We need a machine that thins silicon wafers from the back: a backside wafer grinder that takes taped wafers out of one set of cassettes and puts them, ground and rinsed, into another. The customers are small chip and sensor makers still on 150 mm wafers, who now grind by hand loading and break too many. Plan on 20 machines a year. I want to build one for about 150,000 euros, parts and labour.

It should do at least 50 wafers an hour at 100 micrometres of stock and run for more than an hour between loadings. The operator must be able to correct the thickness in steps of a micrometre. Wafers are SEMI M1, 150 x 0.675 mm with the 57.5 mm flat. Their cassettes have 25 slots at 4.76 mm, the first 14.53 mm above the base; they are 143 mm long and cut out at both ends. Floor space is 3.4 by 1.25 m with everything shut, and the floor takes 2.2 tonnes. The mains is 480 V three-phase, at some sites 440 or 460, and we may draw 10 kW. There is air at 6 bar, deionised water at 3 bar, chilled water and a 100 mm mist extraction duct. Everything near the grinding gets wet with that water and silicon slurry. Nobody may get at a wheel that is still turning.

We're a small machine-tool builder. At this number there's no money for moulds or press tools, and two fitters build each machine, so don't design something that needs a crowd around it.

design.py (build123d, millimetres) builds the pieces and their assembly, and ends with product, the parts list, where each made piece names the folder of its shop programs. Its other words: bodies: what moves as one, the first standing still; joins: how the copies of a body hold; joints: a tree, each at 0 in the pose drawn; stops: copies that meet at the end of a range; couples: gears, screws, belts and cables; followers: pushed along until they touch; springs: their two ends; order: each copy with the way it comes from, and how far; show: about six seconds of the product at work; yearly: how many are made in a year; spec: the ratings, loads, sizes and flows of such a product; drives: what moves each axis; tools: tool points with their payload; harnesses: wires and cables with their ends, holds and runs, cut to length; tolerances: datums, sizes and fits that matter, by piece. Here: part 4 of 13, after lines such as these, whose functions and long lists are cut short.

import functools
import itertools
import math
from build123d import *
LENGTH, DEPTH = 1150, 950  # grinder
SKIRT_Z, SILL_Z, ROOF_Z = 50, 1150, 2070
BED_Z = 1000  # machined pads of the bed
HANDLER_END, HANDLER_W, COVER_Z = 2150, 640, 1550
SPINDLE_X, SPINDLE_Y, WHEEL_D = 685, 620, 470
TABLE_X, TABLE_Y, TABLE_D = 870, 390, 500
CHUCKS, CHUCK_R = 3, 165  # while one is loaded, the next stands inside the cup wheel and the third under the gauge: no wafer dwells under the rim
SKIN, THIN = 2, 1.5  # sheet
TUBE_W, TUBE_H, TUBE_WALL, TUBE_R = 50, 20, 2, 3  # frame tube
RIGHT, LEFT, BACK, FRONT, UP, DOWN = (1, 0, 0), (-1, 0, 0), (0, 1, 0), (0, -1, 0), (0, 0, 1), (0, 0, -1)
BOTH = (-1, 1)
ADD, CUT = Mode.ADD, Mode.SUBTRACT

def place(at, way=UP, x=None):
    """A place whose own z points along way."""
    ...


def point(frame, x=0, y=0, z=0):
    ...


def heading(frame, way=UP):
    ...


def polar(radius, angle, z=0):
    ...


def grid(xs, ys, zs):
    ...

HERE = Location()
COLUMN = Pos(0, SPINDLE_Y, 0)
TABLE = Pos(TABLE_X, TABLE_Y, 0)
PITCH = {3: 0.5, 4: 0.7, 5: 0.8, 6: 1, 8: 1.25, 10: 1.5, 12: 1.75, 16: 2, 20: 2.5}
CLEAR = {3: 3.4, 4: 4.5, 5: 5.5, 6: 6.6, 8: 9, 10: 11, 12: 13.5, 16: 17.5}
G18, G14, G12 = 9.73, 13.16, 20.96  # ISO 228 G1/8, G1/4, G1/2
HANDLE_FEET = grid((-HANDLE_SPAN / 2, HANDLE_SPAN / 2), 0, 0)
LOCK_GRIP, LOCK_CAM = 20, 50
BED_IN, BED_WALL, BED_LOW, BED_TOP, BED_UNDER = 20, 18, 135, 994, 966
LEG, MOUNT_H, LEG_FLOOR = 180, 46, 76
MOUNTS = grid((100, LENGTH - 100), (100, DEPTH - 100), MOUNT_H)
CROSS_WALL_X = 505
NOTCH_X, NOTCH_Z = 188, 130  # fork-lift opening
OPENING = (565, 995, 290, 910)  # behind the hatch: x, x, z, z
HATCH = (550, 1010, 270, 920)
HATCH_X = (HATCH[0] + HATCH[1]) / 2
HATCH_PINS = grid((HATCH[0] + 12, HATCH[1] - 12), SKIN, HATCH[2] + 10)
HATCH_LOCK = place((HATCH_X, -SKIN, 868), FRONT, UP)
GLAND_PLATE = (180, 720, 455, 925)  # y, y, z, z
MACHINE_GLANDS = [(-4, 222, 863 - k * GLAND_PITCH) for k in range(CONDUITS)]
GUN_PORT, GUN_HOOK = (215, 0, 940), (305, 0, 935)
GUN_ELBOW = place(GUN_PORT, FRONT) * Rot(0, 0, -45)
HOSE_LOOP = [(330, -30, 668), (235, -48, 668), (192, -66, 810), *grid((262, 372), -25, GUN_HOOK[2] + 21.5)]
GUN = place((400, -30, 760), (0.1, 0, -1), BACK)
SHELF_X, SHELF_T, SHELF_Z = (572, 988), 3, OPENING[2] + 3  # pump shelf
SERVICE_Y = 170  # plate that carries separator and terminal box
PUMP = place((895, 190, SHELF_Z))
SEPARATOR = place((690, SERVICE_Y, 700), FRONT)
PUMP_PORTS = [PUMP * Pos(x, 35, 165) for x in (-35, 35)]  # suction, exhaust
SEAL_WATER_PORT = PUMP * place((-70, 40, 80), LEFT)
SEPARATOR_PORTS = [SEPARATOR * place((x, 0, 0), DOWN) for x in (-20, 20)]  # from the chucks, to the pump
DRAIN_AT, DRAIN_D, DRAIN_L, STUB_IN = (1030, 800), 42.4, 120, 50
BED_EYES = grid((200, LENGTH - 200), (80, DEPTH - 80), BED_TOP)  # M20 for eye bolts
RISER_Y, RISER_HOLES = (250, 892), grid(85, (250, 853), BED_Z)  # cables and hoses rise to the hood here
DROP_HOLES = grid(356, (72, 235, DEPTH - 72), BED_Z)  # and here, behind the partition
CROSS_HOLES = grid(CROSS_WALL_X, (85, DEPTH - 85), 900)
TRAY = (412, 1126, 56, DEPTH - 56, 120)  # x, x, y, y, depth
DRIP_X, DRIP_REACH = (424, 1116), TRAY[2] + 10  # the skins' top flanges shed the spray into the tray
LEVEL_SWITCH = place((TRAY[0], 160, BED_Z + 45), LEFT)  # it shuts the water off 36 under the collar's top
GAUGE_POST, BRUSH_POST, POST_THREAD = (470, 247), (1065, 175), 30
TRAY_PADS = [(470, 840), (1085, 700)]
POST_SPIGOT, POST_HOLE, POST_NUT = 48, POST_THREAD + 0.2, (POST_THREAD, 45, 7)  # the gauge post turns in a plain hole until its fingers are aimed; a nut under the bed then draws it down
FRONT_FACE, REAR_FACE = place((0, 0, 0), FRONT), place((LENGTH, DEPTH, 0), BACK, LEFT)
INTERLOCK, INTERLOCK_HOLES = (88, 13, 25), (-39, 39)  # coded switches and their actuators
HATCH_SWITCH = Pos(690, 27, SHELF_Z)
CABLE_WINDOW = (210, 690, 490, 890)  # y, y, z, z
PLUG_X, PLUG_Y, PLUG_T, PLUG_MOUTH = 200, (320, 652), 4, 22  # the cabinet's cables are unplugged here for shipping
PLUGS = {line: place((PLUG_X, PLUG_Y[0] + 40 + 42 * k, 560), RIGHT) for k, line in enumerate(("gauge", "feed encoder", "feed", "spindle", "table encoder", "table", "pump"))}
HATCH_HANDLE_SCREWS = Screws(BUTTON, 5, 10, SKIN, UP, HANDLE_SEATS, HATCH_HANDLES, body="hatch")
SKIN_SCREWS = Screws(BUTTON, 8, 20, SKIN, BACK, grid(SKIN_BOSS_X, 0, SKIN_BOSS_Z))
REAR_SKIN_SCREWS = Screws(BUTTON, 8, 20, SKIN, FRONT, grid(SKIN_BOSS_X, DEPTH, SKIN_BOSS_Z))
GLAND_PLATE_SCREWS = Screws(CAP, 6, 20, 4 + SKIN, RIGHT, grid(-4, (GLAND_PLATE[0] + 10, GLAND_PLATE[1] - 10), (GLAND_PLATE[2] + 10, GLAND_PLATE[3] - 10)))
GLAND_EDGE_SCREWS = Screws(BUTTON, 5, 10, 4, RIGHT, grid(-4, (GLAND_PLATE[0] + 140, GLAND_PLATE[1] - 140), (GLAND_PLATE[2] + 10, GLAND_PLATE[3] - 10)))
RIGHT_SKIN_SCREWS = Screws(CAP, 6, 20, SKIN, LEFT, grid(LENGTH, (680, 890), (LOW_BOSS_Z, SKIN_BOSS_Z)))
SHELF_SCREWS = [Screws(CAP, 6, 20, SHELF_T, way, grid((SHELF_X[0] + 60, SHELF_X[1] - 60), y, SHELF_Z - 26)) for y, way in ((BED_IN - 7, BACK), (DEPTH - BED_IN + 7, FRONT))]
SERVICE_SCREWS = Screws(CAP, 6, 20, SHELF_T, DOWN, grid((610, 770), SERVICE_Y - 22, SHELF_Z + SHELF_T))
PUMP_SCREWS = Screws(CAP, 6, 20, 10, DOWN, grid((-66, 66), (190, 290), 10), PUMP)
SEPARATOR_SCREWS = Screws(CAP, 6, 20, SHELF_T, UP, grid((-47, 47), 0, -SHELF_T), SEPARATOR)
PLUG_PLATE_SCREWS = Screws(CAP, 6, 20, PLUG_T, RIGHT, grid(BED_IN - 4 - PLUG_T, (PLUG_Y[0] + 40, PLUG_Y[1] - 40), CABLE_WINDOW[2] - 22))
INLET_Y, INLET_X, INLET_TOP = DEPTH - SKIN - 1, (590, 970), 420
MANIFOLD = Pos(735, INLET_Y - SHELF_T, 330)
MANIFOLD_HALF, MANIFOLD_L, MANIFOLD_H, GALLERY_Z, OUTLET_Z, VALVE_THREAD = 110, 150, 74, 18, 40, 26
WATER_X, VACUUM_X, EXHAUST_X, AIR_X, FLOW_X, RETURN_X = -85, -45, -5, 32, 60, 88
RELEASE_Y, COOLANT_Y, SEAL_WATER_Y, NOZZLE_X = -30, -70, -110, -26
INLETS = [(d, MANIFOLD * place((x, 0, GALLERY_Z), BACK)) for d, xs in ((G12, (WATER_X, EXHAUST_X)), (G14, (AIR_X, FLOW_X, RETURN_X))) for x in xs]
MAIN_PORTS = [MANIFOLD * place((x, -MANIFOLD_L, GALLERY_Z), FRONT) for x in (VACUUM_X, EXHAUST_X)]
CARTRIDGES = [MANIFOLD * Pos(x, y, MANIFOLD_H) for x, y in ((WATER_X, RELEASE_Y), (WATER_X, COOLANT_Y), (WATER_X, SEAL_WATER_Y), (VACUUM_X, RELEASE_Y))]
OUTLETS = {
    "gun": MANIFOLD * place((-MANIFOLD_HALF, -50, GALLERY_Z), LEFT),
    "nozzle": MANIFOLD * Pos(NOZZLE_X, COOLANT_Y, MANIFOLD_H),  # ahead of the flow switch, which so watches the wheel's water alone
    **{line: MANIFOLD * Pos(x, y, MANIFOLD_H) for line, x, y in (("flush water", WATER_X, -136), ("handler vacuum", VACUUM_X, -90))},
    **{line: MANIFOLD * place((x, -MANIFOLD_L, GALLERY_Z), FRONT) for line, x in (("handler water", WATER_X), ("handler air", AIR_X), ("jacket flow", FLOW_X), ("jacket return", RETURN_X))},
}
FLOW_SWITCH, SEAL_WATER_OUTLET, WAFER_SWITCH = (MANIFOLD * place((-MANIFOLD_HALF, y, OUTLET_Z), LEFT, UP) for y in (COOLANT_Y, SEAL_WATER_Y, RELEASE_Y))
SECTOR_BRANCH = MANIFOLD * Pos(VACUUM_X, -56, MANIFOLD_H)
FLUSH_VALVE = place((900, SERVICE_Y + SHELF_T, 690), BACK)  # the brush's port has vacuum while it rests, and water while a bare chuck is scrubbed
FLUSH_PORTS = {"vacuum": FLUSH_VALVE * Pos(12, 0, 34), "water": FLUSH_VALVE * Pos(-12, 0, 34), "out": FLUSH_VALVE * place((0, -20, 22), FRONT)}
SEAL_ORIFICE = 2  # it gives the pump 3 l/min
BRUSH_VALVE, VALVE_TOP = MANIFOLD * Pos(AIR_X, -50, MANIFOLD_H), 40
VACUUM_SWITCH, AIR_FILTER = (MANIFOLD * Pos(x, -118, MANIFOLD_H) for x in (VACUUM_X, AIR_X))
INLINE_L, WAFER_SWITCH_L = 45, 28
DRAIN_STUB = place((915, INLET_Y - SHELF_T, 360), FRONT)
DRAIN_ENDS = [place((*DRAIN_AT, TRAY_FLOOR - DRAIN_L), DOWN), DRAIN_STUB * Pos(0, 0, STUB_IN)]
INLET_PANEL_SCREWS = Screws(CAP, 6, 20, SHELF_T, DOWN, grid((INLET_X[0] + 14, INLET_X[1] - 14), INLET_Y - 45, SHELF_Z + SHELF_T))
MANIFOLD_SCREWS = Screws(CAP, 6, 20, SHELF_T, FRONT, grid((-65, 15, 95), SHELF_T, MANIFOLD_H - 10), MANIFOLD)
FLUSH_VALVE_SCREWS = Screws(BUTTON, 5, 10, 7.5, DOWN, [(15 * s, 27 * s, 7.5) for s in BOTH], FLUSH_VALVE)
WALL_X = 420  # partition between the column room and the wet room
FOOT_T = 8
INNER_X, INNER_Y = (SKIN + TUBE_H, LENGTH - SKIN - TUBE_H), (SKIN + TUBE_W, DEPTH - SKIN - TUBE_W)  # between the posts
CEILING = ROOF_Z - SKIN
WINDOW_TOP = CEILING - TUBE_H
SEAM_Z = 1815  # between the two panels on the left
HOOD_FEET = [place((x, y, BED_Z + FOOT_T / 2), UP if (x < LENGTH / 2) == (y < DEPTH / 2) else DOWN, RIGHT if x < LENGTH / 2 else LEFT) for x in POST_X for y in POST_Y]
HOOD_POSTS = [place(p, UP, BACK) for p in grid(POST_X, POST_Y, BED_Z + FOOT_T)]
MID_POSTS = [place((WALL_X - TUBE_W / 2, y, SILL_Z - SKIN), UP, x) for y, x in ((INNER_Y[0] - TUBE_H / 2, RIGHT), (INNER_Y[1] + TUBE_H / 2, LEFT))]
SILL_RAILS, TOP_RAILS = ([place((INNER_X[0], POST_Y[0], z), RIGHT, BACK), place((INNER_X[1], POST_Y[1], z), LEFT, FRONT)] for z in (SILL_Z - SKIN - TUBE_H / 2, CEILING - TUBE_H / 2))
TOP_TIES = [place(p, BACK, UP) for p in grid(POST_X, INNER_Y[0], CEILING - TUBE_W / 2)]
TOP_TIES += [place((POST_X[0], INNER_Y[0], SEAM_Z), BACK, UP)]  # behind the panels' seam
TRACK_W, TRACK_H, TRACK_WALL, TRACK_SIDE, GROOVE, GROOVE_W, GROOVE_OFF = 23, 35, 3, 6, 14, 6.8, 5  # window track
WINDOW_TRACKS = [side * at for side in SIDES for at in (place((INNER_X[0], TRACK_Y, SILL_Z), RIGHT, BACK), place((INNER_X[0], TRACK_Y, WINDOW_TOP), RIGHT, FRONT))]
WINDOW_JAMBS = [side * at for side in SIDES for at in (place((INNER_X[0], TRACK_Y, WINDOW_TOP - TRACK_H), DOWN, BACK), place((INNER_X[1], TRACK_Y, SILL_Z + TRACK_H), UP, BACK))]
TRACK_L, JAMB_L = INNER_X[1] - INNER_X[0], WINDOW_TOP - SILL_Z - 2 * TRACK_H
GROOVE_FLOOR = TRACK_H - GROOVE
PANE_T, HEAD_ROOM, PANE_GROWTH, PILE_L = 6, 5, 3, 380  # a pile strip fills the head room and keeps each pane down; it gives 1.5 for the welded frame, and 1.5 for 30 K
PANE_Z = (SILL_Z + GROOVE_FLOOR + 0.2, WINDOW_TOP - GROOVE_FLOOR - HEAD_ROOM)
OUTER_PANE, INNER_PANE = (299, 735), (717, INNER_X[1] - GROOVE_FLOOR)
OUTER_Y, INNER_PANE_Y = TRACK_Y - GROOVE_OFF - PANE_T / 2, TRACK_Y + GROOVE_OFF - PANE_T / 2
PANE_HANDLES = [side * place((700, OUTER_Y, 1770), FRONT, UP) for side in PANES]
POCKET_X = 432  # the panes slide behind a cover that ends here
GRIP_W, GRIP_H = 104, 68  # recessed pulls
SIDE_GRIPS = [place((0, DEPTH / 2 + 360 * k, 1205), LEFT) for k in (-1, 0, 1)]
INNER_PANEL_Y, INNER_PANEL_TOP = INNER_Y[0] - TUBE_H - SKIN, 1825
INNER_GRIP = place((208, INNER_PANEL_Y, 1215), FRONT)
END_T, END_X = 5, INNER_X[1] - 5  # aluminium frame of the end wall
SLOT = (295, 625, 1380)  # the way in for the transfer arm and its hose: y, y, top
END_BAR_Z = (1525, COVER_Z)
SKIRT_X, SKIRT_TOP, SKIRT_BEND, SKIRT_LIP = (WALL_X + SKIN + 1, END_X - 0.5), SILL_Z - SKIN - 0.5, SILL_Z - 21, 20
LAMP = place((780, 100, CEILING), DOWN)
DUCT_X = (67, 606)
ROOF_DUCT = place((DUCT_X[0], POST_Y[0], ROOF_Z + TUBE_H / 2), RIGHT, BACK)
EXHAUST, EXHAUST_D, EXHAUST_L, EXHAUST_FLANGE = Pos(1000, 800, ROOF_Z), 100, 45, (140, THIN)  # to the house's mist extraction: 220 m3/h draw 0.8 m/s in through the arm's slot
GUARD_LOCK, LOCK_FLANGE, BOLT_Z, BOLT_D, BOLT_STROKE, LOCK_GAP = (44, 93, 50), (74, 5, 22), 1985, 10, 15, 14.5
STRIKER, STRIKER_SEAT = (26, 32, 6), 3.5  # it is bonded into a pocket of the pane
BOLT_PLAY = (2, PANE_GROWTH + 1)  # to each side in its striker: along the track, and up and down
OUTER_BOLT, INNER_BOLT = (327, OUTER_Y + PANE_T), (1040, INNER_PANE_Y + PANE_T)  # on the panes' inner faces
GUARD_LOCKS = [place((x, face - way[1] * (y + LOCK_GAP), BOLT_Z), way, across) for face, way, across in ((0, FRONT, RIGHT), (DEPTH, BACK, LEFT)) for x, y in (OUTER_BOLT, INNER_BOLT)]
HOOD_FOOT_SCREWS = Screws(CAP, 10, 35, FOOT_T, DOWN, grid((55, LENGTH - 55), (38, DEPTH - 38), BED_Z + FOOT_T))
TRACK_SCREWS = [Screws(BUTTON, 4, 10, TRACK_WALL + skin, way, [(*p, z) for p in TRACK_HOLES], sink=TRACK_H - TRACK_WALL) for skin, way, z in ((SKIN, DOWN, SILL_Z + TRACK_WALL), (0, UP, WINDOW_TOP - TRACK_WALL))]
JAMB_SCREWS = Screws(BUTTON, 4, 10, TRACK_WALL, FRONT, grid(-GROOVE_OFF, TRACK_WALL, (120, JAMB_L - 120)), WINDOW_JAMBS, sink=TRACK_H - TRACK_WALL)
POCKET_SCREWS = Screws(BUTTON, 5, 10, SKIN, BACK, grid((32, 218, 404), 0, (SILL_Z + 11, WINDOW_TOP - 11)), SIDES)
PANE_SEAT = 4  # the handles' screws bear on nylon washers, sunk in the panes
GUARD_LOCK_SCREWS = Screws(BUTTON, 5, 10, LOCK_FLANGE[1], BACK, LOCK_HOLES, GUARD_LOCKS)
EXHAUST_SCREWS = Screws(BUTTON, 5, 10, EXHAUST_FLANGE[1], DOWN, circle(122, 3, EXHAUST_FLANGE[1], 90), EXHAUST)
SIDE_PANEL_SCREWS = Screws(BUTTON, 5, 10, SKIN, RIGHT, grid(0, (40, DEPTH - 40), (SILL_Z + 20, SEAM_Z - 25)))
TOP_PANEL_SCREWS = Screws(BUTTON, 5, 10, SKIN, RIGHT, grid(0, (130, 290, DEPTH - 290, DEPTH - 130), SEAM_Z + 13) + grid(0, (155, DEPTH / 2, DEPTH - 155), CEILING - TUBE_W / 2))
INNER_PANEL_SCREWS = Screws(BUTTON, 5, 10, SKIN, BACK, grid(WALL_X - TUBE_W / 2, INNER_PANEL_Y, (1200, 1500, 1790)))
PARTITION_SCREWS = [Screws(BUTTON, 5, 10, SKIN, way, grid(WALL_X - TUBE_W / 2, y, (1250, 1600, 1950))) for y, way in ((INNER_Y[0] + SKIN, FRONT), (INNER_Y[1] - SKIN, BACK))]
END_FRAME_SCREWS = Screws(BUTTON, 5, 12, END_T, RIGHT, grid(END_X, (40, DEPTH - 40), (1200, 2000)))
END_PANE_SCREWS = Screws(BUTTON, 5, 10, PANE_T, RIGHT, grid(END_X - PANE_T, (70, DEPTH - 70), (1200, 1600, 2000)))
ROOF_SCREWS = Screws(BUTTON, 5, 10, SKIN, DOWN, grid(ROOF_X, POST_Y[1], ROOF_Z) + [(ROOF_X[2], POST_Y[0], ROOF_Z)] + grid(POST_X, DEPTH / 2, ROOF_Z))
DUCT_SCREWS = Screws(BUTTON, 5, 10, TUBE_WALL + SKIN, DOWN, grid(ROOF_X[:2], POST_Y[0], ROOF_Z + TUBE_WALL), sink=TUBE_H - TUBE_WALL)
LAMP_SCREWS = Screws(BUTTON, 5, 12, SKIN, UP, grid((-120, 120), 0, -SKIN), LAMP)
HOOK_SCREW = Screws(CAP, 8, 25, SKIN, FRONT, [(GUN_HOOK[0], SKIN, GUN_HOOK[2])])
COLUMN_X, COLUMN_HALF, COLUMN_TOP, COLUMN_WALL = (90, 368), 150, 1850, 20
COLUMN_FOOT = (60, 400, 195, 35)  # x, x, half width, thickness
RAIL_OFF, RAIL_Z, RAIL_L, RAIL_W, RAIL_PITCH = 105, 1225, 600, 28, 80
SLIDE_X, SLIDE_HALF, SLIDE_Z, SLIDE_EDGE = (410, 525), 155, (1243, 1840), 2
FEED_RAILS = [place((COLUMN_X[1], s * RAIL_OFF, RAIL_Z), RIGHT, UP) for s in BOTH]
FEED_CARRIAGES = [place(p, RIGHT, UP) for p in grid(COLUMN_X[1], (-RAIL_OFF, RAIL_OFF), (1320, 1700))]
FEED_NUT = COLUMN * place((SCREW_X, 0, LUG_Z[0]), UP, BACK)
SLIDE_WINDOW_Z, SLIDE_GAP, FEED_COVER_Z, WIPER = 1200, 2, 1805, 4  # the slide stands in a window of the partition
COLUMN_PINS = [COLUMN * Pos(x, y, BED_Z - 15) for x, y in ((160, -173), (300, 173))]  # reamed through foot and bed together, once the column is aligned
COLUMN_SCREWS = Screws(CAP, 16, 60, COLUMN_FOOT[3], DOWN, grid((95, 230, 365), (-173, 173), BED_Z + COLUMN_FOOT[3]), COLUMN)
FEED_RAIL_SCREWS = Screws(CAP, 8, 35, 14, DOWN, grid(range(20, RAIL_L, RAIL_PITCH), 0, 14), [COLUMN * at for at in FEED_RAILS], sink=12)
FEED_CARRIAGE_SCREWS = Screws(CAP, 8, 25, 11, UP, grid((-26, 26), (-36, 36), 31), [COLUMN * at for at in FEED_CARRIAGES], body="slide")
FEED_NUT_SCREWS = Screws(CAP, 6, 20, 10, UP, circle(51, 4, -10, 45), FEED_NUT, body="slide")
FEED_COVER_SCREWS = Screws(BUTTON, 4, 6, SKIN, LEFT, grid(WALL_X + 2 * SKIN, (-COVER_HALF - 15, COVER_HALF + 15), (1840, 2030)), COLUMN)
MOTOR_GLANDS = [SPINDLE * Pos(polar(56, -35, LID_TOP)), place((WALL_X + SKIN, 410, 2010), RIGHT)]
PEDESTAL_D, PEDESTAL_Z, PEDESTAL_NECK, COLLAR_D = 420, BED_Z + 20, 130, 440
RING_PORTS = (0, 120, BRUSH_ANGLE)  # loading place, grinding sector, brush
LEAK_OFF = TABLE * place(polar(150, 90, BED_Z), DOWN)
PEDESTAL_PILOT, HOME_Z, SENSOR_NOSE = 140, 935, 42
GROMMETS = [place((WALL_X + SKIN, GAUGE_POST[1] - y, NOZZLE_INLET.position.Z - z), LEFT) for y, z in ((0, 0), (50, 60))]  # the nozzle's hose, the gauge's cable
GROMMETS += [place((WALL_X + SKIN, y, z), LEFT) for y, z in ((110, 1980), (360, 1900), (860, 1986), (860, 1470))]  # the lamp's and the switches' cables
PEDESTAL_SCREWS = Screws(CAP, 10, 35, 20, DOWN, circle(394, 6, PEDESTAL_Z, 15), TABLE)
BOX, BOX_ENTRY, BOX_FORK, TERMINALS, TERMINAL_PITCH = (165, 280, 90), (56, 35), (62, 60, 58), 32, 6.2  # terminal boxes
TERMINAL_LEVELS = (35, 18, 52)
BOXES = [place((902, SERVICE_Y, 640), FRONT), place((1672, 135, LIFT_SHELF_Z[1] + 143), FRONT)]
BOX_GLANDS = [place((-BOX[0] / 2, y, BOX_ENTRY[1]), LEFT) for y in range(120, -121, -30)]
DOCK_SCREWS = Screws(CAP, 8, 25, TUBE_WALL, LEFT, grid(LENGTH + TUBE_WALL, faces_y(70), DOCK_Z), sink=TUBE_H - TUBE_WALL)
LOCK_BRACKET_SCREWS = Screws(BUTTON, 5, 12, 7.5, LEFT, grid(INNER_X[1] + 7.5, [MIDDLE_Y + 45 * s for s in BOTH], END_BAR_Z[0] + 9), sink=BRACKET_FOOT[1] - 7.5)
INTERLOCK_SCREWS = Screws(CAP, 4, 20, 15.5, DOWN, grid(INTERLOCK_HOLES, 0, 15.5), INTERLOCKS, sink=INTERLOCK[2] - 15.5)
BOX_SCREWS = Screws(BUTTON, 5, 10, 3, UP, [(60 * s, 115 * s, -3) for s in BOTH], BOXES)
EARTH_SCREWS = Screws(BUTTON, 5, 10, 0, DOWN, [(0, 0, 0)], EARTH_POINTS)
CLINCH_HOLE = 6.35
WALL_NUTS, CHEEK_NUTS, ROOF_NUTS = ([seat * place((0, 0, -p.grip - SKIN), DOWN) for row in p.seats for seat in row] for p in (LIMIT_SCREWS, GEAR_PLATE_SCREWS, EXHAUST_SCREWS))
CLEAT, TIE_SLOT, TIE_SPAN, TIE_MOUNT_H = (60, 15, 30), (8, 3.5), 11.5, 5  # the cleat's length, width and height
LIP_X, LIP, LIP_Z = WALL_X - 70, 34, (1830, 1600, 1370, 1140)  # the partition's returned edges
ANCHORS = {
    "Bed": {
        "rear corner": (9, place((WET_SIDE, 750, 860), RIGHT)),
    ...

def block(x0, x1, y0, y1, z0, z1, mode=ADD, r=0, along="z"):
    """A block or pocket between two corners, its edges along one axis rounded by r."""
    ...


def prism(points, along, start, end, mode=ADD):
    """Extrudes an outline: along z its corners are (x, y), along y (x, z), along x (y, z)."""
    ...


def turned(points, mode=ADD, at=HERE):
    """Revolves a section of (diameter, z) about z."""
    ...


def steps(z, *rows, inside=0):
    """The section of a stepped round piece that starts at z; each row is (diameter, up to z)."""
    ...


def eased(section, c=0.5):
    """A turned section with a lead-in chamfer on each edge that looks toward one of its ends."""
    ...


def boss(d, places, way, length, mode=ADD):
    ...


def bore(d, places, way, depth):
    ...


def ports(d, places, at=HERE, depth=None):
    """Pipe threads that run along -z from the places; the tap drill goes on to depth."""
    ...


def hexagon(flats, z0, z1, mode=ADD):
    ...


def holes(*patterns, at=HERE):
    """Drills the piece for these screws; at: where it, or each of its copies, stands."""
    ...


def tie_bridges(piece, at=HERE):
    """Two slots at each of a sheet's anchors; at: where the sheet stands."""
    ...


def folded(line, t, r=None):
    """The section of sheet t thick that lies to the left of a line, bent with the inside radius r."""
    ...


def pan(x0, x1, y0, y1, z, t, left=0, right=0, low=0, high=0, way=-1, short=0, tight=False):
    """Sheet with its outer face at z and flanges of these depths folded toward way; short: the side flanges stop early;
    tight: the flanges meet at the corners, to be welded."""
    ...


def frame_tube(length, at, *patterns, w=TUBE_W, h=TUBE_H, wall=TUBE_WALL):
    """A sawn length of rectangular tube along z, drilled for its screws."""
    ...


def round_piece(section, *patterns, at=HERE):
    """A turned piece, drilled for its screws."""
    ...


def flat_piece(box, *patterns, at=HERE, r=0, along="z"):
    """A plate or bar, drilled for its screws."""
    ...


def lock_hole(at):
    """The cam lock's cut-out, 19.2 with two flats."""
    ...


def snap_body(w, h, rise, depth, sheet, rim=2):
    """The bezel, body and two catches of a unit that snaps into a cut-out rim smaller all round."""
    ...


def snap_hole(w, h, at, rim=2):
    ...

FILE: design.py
# ================================================================ bed and skins
def make_bed():
    """Foam-cast iron box, open below, with a cross wall, ribs under the column and machined pads."""
    x0, x1, y0, y1, w = BED_IN, LENGTH - BED_IN, BED_IN, DEPTH - BED_IN, BED_WALL
    with BuildPart() as bed:
        block(x0, x1, y0, y1, MOUNT_H, BED_TOP, r=10)
        block(x0 + w, x1 - w, y0 + w, y1 - w, LEG_FLOOR, BED_UNDER, CUT, r=15)
        block(LEG, LENGTH - LEG, 0, DEPTH, 0, BED_LOW, CUT, r=15, along="y")
        block(0, LENGTH, LEG, DEPTH - LEG, 0, BED_LOW, CUT, r=15, along="x")
        block(CROSS_WALL_X, CROSS_WALL_X + w, y0 + w, y1 - w, BED_LOW, BED_UNDER)
        for y in (SPINDLE_Y - COLUMN_HALF, SPINDLE_Y + COLUMN_HALF - 15):
            block(x0 + w, CROSS_WALL_X, y, y + 15, 895, BED_UNDER)
        block(CROSS_WALL_X, x1 - w, SPINDLE_Y, SPINDLE_Y + 15, 895, BED_UNDER)
        # Pads and bosses
        block(*COLUMN_FOOT[:2], SPINDLE_Y - COLUMN_FOOT[2], SPINDLE_Y + COLUMN_FOOT[2], BED_TOP, BED_Z, r=15)
        boss(PEDESTAL_D, (TABLE_X, TABLE_Y, BED_TOP), UP, BED_Z - BED_TOP)
        boss(70, [(*p, BED_TOP) for p in (GAUGE_POST, BRUSH_POST, *TRAY_PADS)], UP, BED_Z - BED_TOP)
        for seat in HOOD_FOOT_SCREWS.seats[0]:
            block(seat.position.X - 30, seat.position.X + 30, seat.position.Y - 16, seat.position.Y + 16, BED_TOP, BED_Z, r=8)
        for pattern in (SKIN_SCREWS, REAR_SKIN_SCREWS, GLAND_PLATE_SCREWS, RIGHT_SKIN_SCREWS, DOCK_SCREWS):
            boss(30, [point(seat, z=-pattern.grip) for seat in pattern.seats[0]], heading(pattern.seats[0][0], DOWN), BED_IN + 4)
        for y in (y0 - 4, y1):
            block(*SHELF_X, y, y + 4, OPENING[2] - 40, OPENING[2] - 6)
        block(x0 - 4, x0, *PLUG_Y, CABLE_WINDOW[2] - 40, CABLE_WINDOW[2] - 6)
        # Service openings
        block(*OPENING[:2], 0, DEPTH, OPENING[2], OPENING[3] + 15, CUT, r=6, along="y")
        block(HATCH_SWITCH.position.X - 55, HATCH_SWITCH.position.X + 55, 0, y0 + w, OPENING[2] - 5, OPENING[2] + 10, CUT, r=4, along="y")  # clears the hatch switch's screws
        block(0, x0 + w + 1, *CABLE_WINDOW, CUT, r=30, along="x")
        for window in ((100, 240, 500, 800), (640, 896, 300, 700)):
            block(CROSS_WALL_X, CROSS_WALL_X + w, *window, CUT, r=30, along="x")
        block(x1 - w - 1, LENGTH, 100, 560, 300, 850, CUT, r=30, along="x")
        for x, y, _ in grid((0, x1 - w - 1), (55, DEPTH - 150), 0):  # a spanner reaches the mounts
            block(x, x + x0 + w + 1, y, y + 95, 100, 205, CUT, r=10, along="x")
        for x, y, z in CROSS_HOLES:
            block(x, x + w, y - 25, y + 25, z - 30, z + 30, CUT, r=20, along="x")
        length, width, height = CLEAT
        with Locations(*[seat for _, seat in ANCHORS["Bed"].values()]):
            Box(length, width, height, align=(Align.CENTER, Align.CENTER, Align.MIN))
            Box(length - 2 * width, width, height - width, align=(Align.CENTER, Align.CENTER, Align.MIN), mode=CUT)
        bore(PEDESTAL_PILOT, (TABLE_X, TABLE_Y, BED_Z), DOWN, 40)
        bore(25, [point(TABLE, *polar(CHUCK_R, a, BED_Z)) for a in RING_PORTS] + [point(LEAK_OFF), *DROP_HOLES], DOWN, 40)
        bore(50, (*DRAIN_AT, BED_Z), DOWN, 40)
        bore(60, RISER_HOLES, DOWN, 40)
        bore(25, GUN_PORT, BACK, y0 + w)
        for at in BED_EYES:  # blind, so that no water gets under the top
            boss(36, at, DOWN, 45)
            turned(steps(-36, (20 - PITCH[20], -30), (20, 0)), CUT, Pos(at))
        bore(10, [point(at, z=-1) for at in COLUMN_PINS], UP, 20)
        bore(POST_HOLE, (*GAUGE_POST, BED_Z), DOWN, 40)
        bore(POST_THREAD, (*BRUSH_POST, BED_Z), DOWN, 40)
        bore(CLEAR[16], MOUNTS, UP, LEG_FLOOR - MOUNT_H)
        holes(SKIN_SCREWS, REAR_SKIN_SCREWS, GLAND_PLATE_SCREWS, RIGHT_SKIN_SCREWS, DOCK_SCREWS, *SHELF_SCREWS, PLUG_PLATE_SCREWS, HOOD_FOOT_SCREWS, COLUMN_SCREWS, PEDESTAL_SCREWS)
    return bed.part


def make_machine_mount():
    return round_piece([(0, -MOUNT_H), (120, -MOUNT_H), (120, -18), (72, 0), (16, 0), (16, 100), (0, 100)])


def long_skin(*patterns, at=HERE):
    """Front or rear skin; x along it, y up, its face at z = 0."""
    pan(0, LENGTH, SKIRT_Z, SILL_Z, 0, SKIN, left=20, right=20, high=28)
    block(*[point(at.inverse(), x)[0] for x in DRIP_X], SILL_Z - SKIN, SILL_Z, -DRIP_REACH, -10, r=4, along="y")
    for x in (2 * SKIN, INNER_X[1] - 0.5):  # the hood's posts pass the top flange
        block(x, x + TUBE_H - SKIN + 0.5, SILL_Z - 2 * SKIN, SILL_Z, -30, 0, CUT)
    block(NOTCH_X, LENGTH - NOTCH_X, 0, NOTCH_Z, -SKIN, 0, CUT, r=6)
    holes(*patterns, at=at)


def make_front_skin():
    with BuildPart() as skin:
        long_skin(SKIN_SCREWS, HOOK_SCREW, *TRACK_SCREWS, at=FRONT_FACE)
        block(NOTCH_X + 40, 405, NOTCH_Z - 10, NOTCH_Z + 10, -SKIN, 0, CUT, r=4)
        block(*OPENING, -SKIN, 0, CUT, r=4)
        bore(5, [(x, z, 0) for x, _, z in HATCH_PINS], DOWN, SKIN)
        bore(12.2, (GUN_PORT[0], GUN_PORT[2], 0), DOWN, SKIN)
    return skin.part


def make_rear_skin():
    with BuildPart() as skin:
        long_skin(REAR_SKIN_SCREWS, *TRACK_SCREWS, at=REAR_FACE)
        block(LENGTH - INLET_X[1] + 12, LENGTH - INLET_X[0] - 12, SHELF_Z + 15, INLET_TOP - 12, -SKIN, 0, CUT, r=6)
        with BuildSketch():
            with Locations((LENGTH - HATCH_X, 600)):
                with GridLocations(130, 20, 3, 8):  # air for the pump's motor
                    SlotOverall(100, 8)
        extrude(amount=-SKIN, mode=CUT)
    return skin.part


def make_left_skin():
    with BuildPart() as skin:
        block(0, SKIN, 21, DEPTH - 21, SKIRT_Z, SILL_Z)
        block(0, SKIN, GLAND_PLATE[0] + 20, GLAND_PLATE[1] - 20, GLAND_PLATE[2] + 30, GLAND_PLATE[3] - 30, CUT, r=10, along="x")
        for y in (35, DEPTH - 150):  # a spanner reaches the mounts
            block(0, SKIN, y, y + 115, 100, 205, CUT, r=6, along="x")
        holes(GLAND_PLATE_SCREWS, GLAND_EDGE_SCREWS)
    return skin.part


def make_right_skin():
    return flat_piece((LENGTH - SKIN, LENGTH, HANDLER_W + 1, DEPTH - 21, SKIRT_Z, SILL_Z), RIGHT_SKIN_SCREWS)


def make_gland_plate():
    with BuildPart() as plate:
        block(-4, 0, *GLAND_PLATE, r=4, along="x")
        bore(25, MACHINE_GLANDS, RIGHT, 4)
        holes(GLAND_PLATE_SCREWS, GLAND_EDGE_SCREWS)
    return plate.part


def make_hatch():
    with BuildPart() as hatch:
        block(*HATCH[:2], -SKIN, 0, *HATCH[2:], r=4, along="y")
        lock_hole(HATCH_LOCK)
        bore(5.3, HATCH_PINS, FRONT, 2 * SKIN)
        holes(HATCH_HANDLE_SCREWS)
    return hatch.part


def make_locating_pin():
    return round_piece([(0, -1.5), (10, -1.5), (10, 0), (5.06, 0), (5.06, 6), (3.5, 7.5), (0, 7.5)])


def make_lock_keeper():
    return flat_piece((-25, 25, 0, LOCK_GRIP - 2 * SKIN, 0, 12))


def make_gun_hook():
    return round_piece([(0, 0), (30, 0), (30, 32), (56, 44), (56, 62, 4), (0, 62)], HOOK_SCREW, at=place(GUN_HOOK, FRONT))


def make_hose_elbow():
    with BuildPart() as elbow:
        turned(steps(-16, (12, 0), (24, 6), (18, 30)))
        turned([(0, 0), (14, 0), (14, 35), (8.3, 35), (8.3, 49), (9.3, 49), (7.6, 55), (0, 55)], at=place((0, 0, 20), RIGHT))
        turned(steps(-16, (8, -3), (6, 23)), CUT)
        bore(5, (0, 0, 20), RIGHT, 55)
    return elbow.part


def make_rinse_gun():
    with BuildPart() as gun:
        turned([(0, -20), (7.6, -20), (9.3, -14), (8.3, -14), (8.3, 0), (14, 0), (22, 25), (24, 85), (16, 105), (24, 110), (24, 128), (0, 128)])
        prism([(9, 95), (20, 92), (26, 35), (22, 35), (16, 86), (9, 88)], "y", -5, 5)
        bore(4, (0, 0, -20), UP, 148)
    return gun.part


def make_gun_hose():
    start = GUN_ELBOW * place((35, 0, 20), RIGHT)
    with BuildPart() as hose:
        with BuildLine():
            FilletPolyline(point(start), point(start, z=165), *HOSE_LOOP, point(GUN, z=-90), point(GUN), radius=55)
        with BuildSketch(Plane(start)):
            Circle(6.5)
            Circle(4, mode=CUT)
        sweep()
    return hose.part


def make_pump_shelf():
    with BuildPart() as shelf:
        pan(*SHELF_X, BED_IN - 7, DEPTH - BED_IN + 7, SHELF_Z, SHELF_T, 38, 38, 38, 38, short=30)
        tie_bridges("Pump shelf")
        holes(*SHELF_SCREWS, SERVICE_SCREWS, PUMP_SCREWS, INLET_PANEL_SCREWS, INTERLOCK_SCREWS)
    return shelf.part


def make_service_plate():
    with BuildPart() as plate:
        prism(folded([(SERVICE_Y - 40, SHELF_Z), (SERVICE_Y + SHELF_T, SHELF_Z), (SERVICE_Y + SHELF_T, 780)], SHELF_T), "x", SHELF_X[0] + 12, SHELF_X[1] - 4)
        block(805, SHELF_X[1] + 20, SERVICE_Y - 40, SERVICE_Y + SHELF_T, SHELF_Z - 20, 490, CUT, r=10, along="y")
        bore(34, [point(at) for at in SEPARATOR_PORTS], BACK, SHELF_T)
        tie_bridges("Service plate")
        holes(FLUSH_VALVE_SCREWS, SERVICE_SCREWS, SEPARATOR_SCREWS, BOX_SCREWS)
    return plate.part


def make_vacuum_pump():
    with BuildPart() as pump:
        turned(steps(0, (130, 85), (90, 140), (116, 330), (108, 360)), at=place((0, 0, 80), BACK))
        block(-76, 76, 175, 305, 0, 10)
        block(-40, 40, 175, 305, 10, 45)
        block(-40, 40, 190, 270, 120, 170, r=6)
        boss(30, grid((-35, 35), 35, 110), UP, 55)
        boss(20, point(PUMP.inverse() * SEAL_WATER_PORT), RIGHT, 15)
        ports(G12, PUMP_PORTS, PUMP)
        ports(G18, [SEAL_WATER_PORT], PUMP)
        holes(PUMP_SCREWS, at=PUMP)
    return pump.part


def make_water_separator():
    with BuildPart() as separator:
        turned([(0, -205), (30, -205), (100, -170), (100, -25), (120, -25), (120, 25), (50, 35), (36, 85), (0, 85)], at=place((0, 0, 70), BACK))
        block(-55, 55, -20, 20, 0, 55)
        boss(44, (25, 0, 110), UP, 30)
        ports(G12, SEPARATOR_PORTS, SEPARATOR)
        holes(SEPARATOR_SCREWS, at=SEPARATOR)
    return separator.part


def make_terminal_box():
    w, h, d = BOX
    with BuildPart() as box:
        block(-w / 2, w / 2, -h / 2, h / 2, 0, d - 10, r=6)
        block(3 - w / 2, w / 2 - 3, 3 - h / 2, h / 2 - 3, 8, d, CUT, r=3)
        with Locations((0, 0, TERMINAL_LEVELS[0])):
            with GridLocations(1, TERMINAL_PITCH, 1, TERMINALS):
                Box(44, 5.6, 54)
        bore(40, grid((-BOX_ENTRY[0], BOX_ENTRY[0]), (h / 2, 3 - h / 2), BOX_ENTRY[1]), FRONT, 3)
        block(-w / 2 - 2, -w / 2, 7 - h / 2, h / 2 - 7, BOX_ENTRY[1] - 13, BOX_ENTRY[1] + 13, r=3, along="x")  # the strip of glands
        for at in BOX_GLANDS:
            turned([(0, 2), (22, 2), (22, 6), (16, 6), (16, 9), (20, 9), (20, 17), (14, 21), (0, 21)], at=at)
        bore(9, [point(at, z=21) for at in BOX_GLANDS], RIGHT, 24)
        holes(BOX_SCREWS, at=BOXES)
    return box.part


def make_terminal_box_lid():
    w, h, d = BOX
    with BuildPart() as lid:
        block(-w / 2, w / 2, -h / 2, h / 2, d - 10, d, r=6)
        block(3 - w / 2, w / 2 - 3, 3 - h / 2, h / 2 - 3, d - 10, d - 3, CUT, r=3)
    return lid.part


def make_tray():
    with BuildPart() as tray:
        pan(*TRAY[:4], BED_Z, THIN, *[TRAY[4]] * 4, way=1, tight=True)
        bore(COLLAR_D - 10, (TABLE_X, TABLE_Y, BED_Z), UP, THIN)
        bore(DRAIN_D + 0.2, (*DRAIN_AT, BED_Z), UP, THIN)
        bore(12.2, point(LEVEL_SWITCH), RIGHT, THIN)
        bore(POST_THREAD + 1, [(*p, BED_Z) for p in (GAUGE_POST, BRUSH_POST)], UP, THIN)
    return tray.part


def make_tray_collar():  # it rises inside the table's skirt
    return round_piece(steps(0, (COLLAR_D + 2 * THIN, 80), inside=COLLAR_D))


def make_drain_pipe():
    return round_piece(steps(-DRAIN_L, (DRAIN_D, 0), inside=DRAIN_D - 2 * TUBE_WALL))


def make_level_switch():
    with BuildPart() as switch:
        turned([(0, -18), (10, -13), (12, -13), (12, 0), (15, 0), (15, 22), (8, 22), (8, 32), (0, 32)])
        hexagon(19, 0, 6)
    return switch.part


def make_splash_skirt():
    half = (SKIRT_X[1] - SKIRT_X[0]) / 2
    with BuildPart() as skirt:
        prism(folded([(0, SKIRT_TOP), (0, SKIRT_BEND), (SKIRT_LIP, SKIRT_BEND - SKIRT_LIP)], THIN), "x", -half, half)
    return skirt.part


def make_interlock(*patterns):
    """The switch, or its actuator."""
    length, width, height = INTERLOCK
    return flat_piece((-length / 2, length / 2, -width / 2, width / 2, 0, height), *patterns, at=HATCH_SWITCH, r=2)


# ================================================================ services
def make_inlet_panel():
    x, y, z = MANIFOLD.position
    with BuildPart() as panel:
        prism(folded([(INLET_Y - 58, SHELF_Z), (INLET_Y, SHELF_Z), (INLET_Y, INLET_TOP)], SHELF_T, 4), "x", *INLET_X)
        block(x - MANIFOLD_HALF + 8, x + MANIFOLD_HALF - 8, y, INLET_Y, z + 3, z + 2 * GALLERY_Z - 3, CUT, r=8, along="y")
        bore(DRAIN_D + 0.2, point(DRAIN_STUB), BACK, SHELF_T)
        holes(INLET_PANEL_SCREWS, MANIFOLD_SCREWS)
    return panel.part


def make_plug_plate():
    x, z = BED_IN - 4, CABLE_WINDOW[2] + 2
    with BuildPart() as plate:
        prism(folded([(x, z - 42), (x, z), (PLUG_X, z), (PLUG_X, z + 100)], PLUG_T), "y", *PLUG_Y)
        bore(25, [point(at) for at in PLUGS.values()], LEFT, PLUG_T)
        holes(PLUG_PLATE_SCREWS, EARTH_SCREWS)
    return plate.part


def make_feed_through():
    with BuildPart() as body:
        turned(steps(-PLUG_MOUTH, (23, -10), (25, 0), (23, PLUG_MOUTH)))
        hexagon(29, 0, 6)
    return body.part


def make_brush_valve():
    with BuildPart() as valve:
        turned(steps(-6, (G18, 0), (14, 8)))
        block(-20, 20, -9, 9, 8, VALVE_TOP, r=2)
        block(20, 55, -11, 11, 8, VALVE_TOP - 3, r=2)  # coil
        bore(4, (0, 0, -6), UP, 26)
        bore(4, grid((-8, 8), 0, VALVE_TOP), DOWN, 12)
    return valve.part


def make_drain_hose():
    top, low = DRAIN_ENDS
    with BuildPart() as hose:
        with BuildLine():
            FilletPolyline(point(top, z=-35), point(top, z=220), point(low, z=180), point(low, z=-35), radius=110)
        with BuildSketch(Plane(top).offset(-35)):
            Circle(DRAIN_D / 2 + 4)
            Circle(DRAIN_D / 2 - 0.2, mode=CUT)
        sweep()
    return hose.part


def make_manifold():
    """A water gallery from the rear and a vacuum gallery from the front lie under the valves. One cross hole joins the release
    and vacuum valves of the loading place, another leads the coolant on to the nozzle. Exhaust, air and jacket water go straight through."""
    half, floors = MANIFOLD_L / 2, {point(OUTLETS["nozzle"]): OUTLET_Z, point(OUTLETS["flush water"]): GALLERY_Z + 1}
    with BuildPart() as manifold:
        block(-MANIFOLD_HALF, MANIFOLD_HALF, -MANIFOLD_L, 0, 0, MANIFOLD_H)
        for (d, at), depth in zip(INLETS, (MANIFOLD_L - 16, half, half + 10, half + 10, half + 10)):
            ports(d, [at], MANIFOLD, depth)
        for at, depth in zip(MAIN_PORTS, (MANIFOLD_L - 20, half)):
            ports(G12, [at], MANIFOLD, depth)
        for at in (*OUTLETS.values(), SECTOR_BRANCH, VACUUM_SWITCH, AIR_FILTER, BRUSH_VALVE):
            ports(G18, [at], MANIFOLD, {LEFT: MANIFOLD_HALF + WATER_X, UP: MANIFOLD_H - floors.get(point(at), GALLERY_Z), FRONT: half - 10}[heading(at)])
        ports(G18, [FLOW_SWITCH], MANIFOLD, MANIFOLD_HALF + NOZZLE_X)
        ports(G18, [SEAL_WATER_OUTLET], MANIFOLD)
        bore(SEAL_ORIFICE, (-MANIFOLD_HALF, SEAL_WATER_Y, OUTLET_Z), RIGHT, MANIFOLD_HALF + WATER_X)
        ports(G18, [WAFER_SWITCH], MANIFOLD, MANIFOLD_HALF + VACUUM_X)
        for at in CARTRIDGES:  # M16 x 1, the nose sealed in a reamed bore
            turned(steps(GALLERY_Z - MANIFOLD_H, (10, -VALVE_THREAD - 14), (15, -VALVE_THREAD - 2), (16, 0)), CUT, MANIFOLD.inverse() * at)
        holes(MANIFOLD_SCREWS, at=MANIFOLD)
    return manifold.part


def make_cartridge_valve():
    with BuildPart() as valve:
        turned(steps(-VALVE_THREAD - 20, (9.98, -VALVE_THREAD), (16, 0), (20, 8), (30, 48), (8, 58)))
        hexagon(22, 0, 7)
        bore(5, (0, 0, -VALVE_THREAD - 20), UP, 15)
        bore(4, (-5, 0, OUTLET_Z - MANIFOLD_H), RIGHT, 10)
    return valve.part


def make_inline_unit(d, reach, length=INLINE_L, outlet=G18):
    """A switch or a filter regulator: a G1/8 nipple in and a port out, its head to one side."""
    with BuildPart() as unit:
        turned(steps(-6, (G18, 0), (20, length)))
        hexagon(20, 0, 8)
        boss(d, (0, 0, length / 2), RIGHT, reach)
        bore(5, (0, 0, -6), UP, length)
        ports(outlet, [Pos(0, 0, length)])
    return unit.part


def make_vacuum_switch():
    with BuildPart() as switch:
        turned(steps(-6, (G18, 0), (16, 7), (20, 50), (8, 60)))
        hexagon(17, 0, 7)
    return switch.part


def make_flush_valve():
    with BuildPart() as valve:
        block(-25, 25, -34, 34, 0, 7.5, r=4)
        block(-25, 25, -20, 20, 7.5, 34)
        boss(30, (25, 0, 18), RIGHT, 40)  # the coil and its socket
        boss(8, (45, 0, 18), FRONT, 25)
        for at in FLUSH_PORTS.values():
            turned(steps(-13, (8, 0)), CUT, FLUSH_VALVE.inverse() * at)
        holes(FLUSH_VALVE_SCREWS, at=FLUSH_VALVE)
    return valve.part


# ================================================================ hood
def make_hood_foot():
    return flat_piece((-TUBE_H / 2, 65, -TUBE_W / 2 + 1, TUBE_W / 2 + 3, -FOOT_T / 2, FOOT_T / 2), HOOD_FOOT_SCREWS, at=HOOD_FEET[0], r=3)


def make_hood_post():
    """All four are drilled in one jig; spare holes vent the welded tube."""
    return frame_tube(CEILING - BED_Z - FOOT_T, HOOD_POSTS, JAMB_SCREWS, SIDE_PANEL_SCREWS, END_FRAME_SCREWS)


def make_hood_mid_post():
    return frame_tube(WINDOW_TOP - SILL_Z + SKIN, MID_POSTS, INNER_PANEL_SCREWS, *PARTITION_SCREWS)


def make_sill_rail():
    return frame_tube(TRACK_L, SILL_RAILS, *TRACK_SCREWS)


def make_top_rail():
    return frame_tube(TRACK_L, TOP_RAILS, *TRACK_SCREWS, ROOF_SCREWS, DUCT_SCREWS, GUARD_LOCK_SCREWS)


def make_hood_tie():
    """All five are drilled in one jig; spare holes vent the welded tube."""
    return frame_tube(INNER_Y[1] - INNER_Y[0], TOP_TIES, ROOF_SCREWS, TOP_PANEL_SCREWS)


def make_riser():  # cables and hoses are tied to it
    return flat_piece((0, 20, -3, 3, 0, CEILING - SILL_Z))


def make_roof():
    with BuildPart() as roof:
        block(0, LENGTH, 0, DEPTH, CEILING, ROOF_Z, r=4)
        bore(EXHAUST_D - 2 * SKIN, point(EXHAUST), DOWN, SKIN)
        bore(CLINCH_HOLE, [point(at) for at in ROOF_NUTS], UP, SKIN)
        holes(ROOF_SCREWS, DUCT_SCREWS, LAMP_SCREWS)
    return roof.part


def make_exhaust_spigot():  # for duct of 100, EN 1506
    return round_piece(steps(0, EXHAUST_FLANGE, (EXHAUST_D - 1, EXHAUST_L), inside=EXHAUST_D - 2 * SKIN), EXHAUST_SCREWS, at=EXHAUST)

def make_guard_lock():
    (w, h, depth), (span, t, reach), top = GUARD_LOCK, LOCK_FLANGE, WINDOW_TOP - BOLT_Z
    with BuildPart() as case:
        block(-w / 2, w / 2, top - h, top, -depth, 0, r=3, along="y")
        block(-span / 2, span / 2, top - t, top, -reach, 0, r=3, along="y")
        boss(2 * BOLT_D, (0, 0, 0), UP, 3)
        turned(steps(-25 - BOLT_STROKE, (BOLT_D + 4.1, -20), (BOLT_D + 0.1, 3)), CUT)
        holes(GUARD_LOCK_SCREWS, at=GUARD_LOCKS[0])
    return case.part


def make_guard_bolt():
    return round_piece(eased(steps(-25, (BOLT_D + 4, -20), (BOLT_D, 2.5 + BOLT_STROKE))))


def make_pane_striker():
    w, h, t = STRIKER
    with BuildPart() as striker:
        block(-w / 2, w / 2, -h / 2, h / 2, -t, 0, r=6)
        x, y = (BOLT_D / 2 + play for play in BOLT_PLAY)
        block(-x, x, -y, y, -t, 0, CUT, r=BOLT_D / 2)
    return striker.part


def make_roof_duct():
    return frame_tube(DUCT_X[1] - DUCT_X[0], ROOF_DUCT, DUCT_SCREWS)


def make_lamp():
    with BuildPart() as lamp:
        boss(50, (-165, 0, 82), RIGHT, 330)
        for x in (-120, 120):
            block(x - 12, x + 12, -28, 28, 0, 110, r=10, along="x")
        holes(LAMP_SCREWS, at=LAMP)
    return lamp.part


def make_partition():
    with BuildPart() as wall:
        x = WALL_X + SKIN
        y0, y1 = INNER_Y
        rim = BED_Z + TRAY[4] + 3
        prism(folded([(LIP_X, y0 + LIP), (LIP_X, y0), (x, y0), (x, y1), (LIP_X, y1), (LIP_X, y1 - LIP)], SKIN), "z", rim, CEILING - 1)
        block(WALL_X, x, DRIP_REACH, DEPTH - DRIP_REACH, BED_Z + 60, rim + 10, r=5, along="x")  # it hangs into the tray
        tie_bridges("Partition")
        block(WALL_X, x, SPINDLE_Y - SLIDE_HALF - SLIDE_GAP, SPINDLE_Y + SLIDE_HALF + SLIDE_GAP, SLIDE_WINDOW_Z, ROOF_Z, CUT)
        bore(14, [point(at) for at in GROMMETS], LEFT, SKIN)
        bore(20.2, point(MOTOR_GLANDS[1]), LEFT, SKIN)
        bore(CLINCH_HOLE, [point(at) for at in WALL_NUTS], RIGHT, SKIN)
        holes(*PARTITION_SCREWS, FEED_COVER_SCREWS)
    return wall.part


def window_section(length, at, *patterns):
    """Twin-groove aluminium extrusion."""
    half = TRACK_W / 2
    with BuildPart() as track:
        block(-half, half, 0, TRACK_H, 0, length, r=1)
        block(TRACK_SIDE - half, half - TRACK_SIDE, TRACK_WALL, GROOVE_FLOOR - 4, 0, length, CUT, r=1)
        for s in BOTH:
            block(s * GROOVE_OFF - GROOVE_W / 2, s * GROOVE_OFF + GROOVE_W / 2, GROOVE_FLOOR, TRACK_H, 0, length, CUT)
        holes(*patterns, at=at)
    return track.part


def make_window_track():
    return window_section(TRACK_L, WINDOW_TRACKS[:2], *TRACK_SCREWS, POCKET_SCREWS)


def make_window_jamb():
    return window_section(JAMB_L, WINDOW_JAMBS[:1], JAMB_SCREWS)


def striker_seats(x, y):
    """A pocket near each end, as the rear panes are the front ones turned over."""
    w, h = (size / 2 + 0.1 for size in STRIKER[:2])
    for z in (BOLT_Z, sum(PANE_Z) - BOLT_Z):
        block(x - w, x + w, y - STRIKER_SEAT, y, z - h, z + h, CUT, r=6, along="y")


def make_outer_pane():
    with BuildPart() as pane:
        block(*OUTER_PANE, OUTER_Y, OUTER_Y + PANE_T, *PANE_Z)
        striker_seats(*OUTER_BOLT)
        for foot in HANDLE_FEET:
            turned(steps(-PANE_T, (11, -PANE_SEAT), (6, 0)), CUT, PANE_HANDLES[0] * Pos(foot))
    return pane.part


def make_inner_pane():
    with BuildPart() as pane:
        block(*INNER_PANE, INNER_PANE_Y, INNER_PANE_Y + PANE_T, *PANE_Z)
        striker_seats(*INNER_BOLT)
        middle = sum(PANE_Z) / 2
        block(INNER_PANE[1] - 45, INNER_PANE[1] - 25, INNER_PANE_Y, INNER_PANE_Y + 3, middle - 40, middle + 40, CUT, r=8, along="y")  # finger pull
    return pane.part


def make_pane_stile():
    with BuildPart() as stile:
        block(-18, 1.5, -1.5, PANE_T + 1.5, PANE_GROWTH, JAMB_L - PANE_GROWTH)
        block(-18, 0, 0, PANE_T, 0, JAMB_L, CUT)
    return stile.part


def make_pile_strip():
    return flat_piece((-PILE_L / 2, PILE_L / 2, -PANE_T / 2, PANE_T / 2, 0, HEAD_ROOM))


def make_pane_stop():
    return flat_piece((0, 25, -PANE_T / 2, PANE_T / 2, 0, 12))


def pocket_cover():
    with BuildPart() as cover:
        prism(folded([(0, 18), (0, 0), (POCKET_X, 0)], SKIN), "z", SILL_Z + 1, CEILING - 1)
        holes(POCKET_SCREWS)
    return cover.part


def make_front_pocket_cover():
    return pocket_cover()


def make_rear_pocket_cover():
    with BuildPart() as cover:
        mirror(pocket_cover(), about=Plane.XZ.offset(-DEPTH / 2))
    return cover.part


def make_side_panel():
    with BuildPart() as panel:
        block(0, SKIN, 30, DEPTH - 30, SILL_Z + 0.5, SEAM_Z - 1)
        snap_hole(GRIP_W, GRIP_H, SIDE_GRIPS)
        holes(SIDE_PANEL_SCREWS)
    return panel.part


def make_top_panel():
    return flat_piece((0, SKIN, 30, DEPTH - 30, SEAM_Z + 1, CEILING - 1), TOP_PANEL_SCREWS)


def make_inner_panel():
    with BuildPart() as panel:
        x = INNER_X[0] + 1
        prism(folded([(x, INNER_PANEL_Y + 20), (x, INNER_PANEL_Y), (WALL_X, INNER_PANEL_Y)], SKIN), "z", SILL_Z - SKIN, INNER_PANEL_TOP)
        snap_hole(GRIP_W, GRIP_H, [INNER_GRIP])
        holes(INNER_PANEL_SCREWS)
    return panel.part


def make_recessed_pull():
    with BuildPart() as pull:
        snap_body(GRIP_W, GRIP_H, 1.5, 24, SKIN)
        block(4 - GRIP_W / 2, GRIP_W / 2 - 4, 4 - GRIP_H / 2, GRIP_H / 2 - 4, -22, 2, CUT, r=3)
    return pull.part


def make_end_frame():
    with BuildPart() as frame:
        x = (END_X, END_X + END_T)
        block(*x, 28, DEPTH - 28, SILL_Z - 20, WINDOW_TOP - 2)
        y0, y1, sill = INNER_Y[0] + 30, INNER_Y[1] - 30, SILL_Z + TRACK_H
        block(*x, y0, y1, END_BAR_Z[1], WINDOW_TOP - TRACK_H, CUT, r=5, along="x")
        block(*x, y0, y1, sill, END_BAR_Z[0], CUT, r=5, along="x")
        block(*x, *SLOT[:2], SILL_Z - SKIN, sill + 10, CUT, r=5, along="x")
        for y in (0, INNER_Y[1] - 10):  # the sill rails
            block(*x, y, y + INNER_Y[0] + 10, BED_Z, SILL_Z - 1, CUT, r=3, along="x")
        holes(END_FRAME_SCREWS, END_PANE_SCREWS, LOCK_BRACKET_SCREWS)
    return frame.part


def make_end_pane():
    with BuildPart() as pane:
        x = (END_X - PANE_T, END_X)
        y0, y1, foot, top = INNER_Y[0] + 4, INNER_Y[1] - 4, SKIRT_BEND - 5, WINDOW_TOP - 15
        prism([(y0, SKIRT_BEND), (y0 + 5, foot), (y1 - 5, foot), (y1, SKIRT_BEND), (y1, top), (y0, top)], "x", *x)
        block(*x, *SLOT[:2], SILL_Z, SLOT[2], CUT, r=10, along="x")
        holes(END_PANE_SCREWS)
    return pane.part


# ================================================================ bought drive parts
def rail_section(w, h, waist, play=0):
    w, waist = w / 2 + play, waist / 2 + play
    side = [(w, -play), (w, 0.45 * h), (waist, 0.58 * h), (waist, 0.68 * h), (w, 0.8 * h), (w, h + play)]
    return side + [(-y, z) for y, z in side[::-1]]


def make_feed_rail():
    with BuildPart() as rail:
        prism(rail_section(RAIL_W, 26, 20.5), "x", 0, RAIL_L)
        holes(FEED_RAIL_SCREWS, at=COLUMN * FEED_RAILS[0])
    return rail.part


def make_feed_carriage():
    with BuildPart() as carriage:
        block(-48.7, 48.7, -29, 29, 6, 40)
        block(-35, 35, -45, 45, 31, 42)
        turned(steps(0, (8, 4), (4.5, 7), (6.5, 11)), at=place((48.7, 0, 33), RIGHT))  # grease nipple
        prism(rail_section(RAIL_W, 26, 20.5, 0.05), "x", -50, 50, CUT)
        holes(FEED_CARRIAGE_SCREWS, at=COLUMN * FEED_CARRIAGES[0])
    return carriage.part


def ball_nut(d, body, length, flange, flats, pattern, at):
    with BuildPart() as nut:
        turned(steps(-10, (flange, 0), (body - 0.02, length - 10), inside=d))
        for s in BOTH:
            block(-flange, flange, s * flats / 2, s * flange, -10, 0, CUT)
        holes(pattern, at=at)
    return nut.part


def screw_support(inner, square, pilot, seat, flange, pattern, at):
    with BuildPart() as housing:
        boss(pilot - 0.02, (0, 0, -2), DOWN, seat)
        block(-square / 2, square / 2, -square / 2, square / 2, -2 - seat - flange, -2 - seat, r=5)
        bore(inner + 0.1, (0, 0, 0), DOWN, 60)
        bore(inner + 8.1, (0, 0, -7.95), DOWN, 14.1)
        holes(pattern, at=at)
    return housing.part


def support_rings(d, inner, length):
    return round_piece(steps(-length, (inner, -22), (inner + 8, -8), (inner, 0), inside=d))


def make_feed_ball_nut():
    return ball_nut(25, 40, 51, 62, 48, FEED_NUT_SCREWS, FEED_NUT)
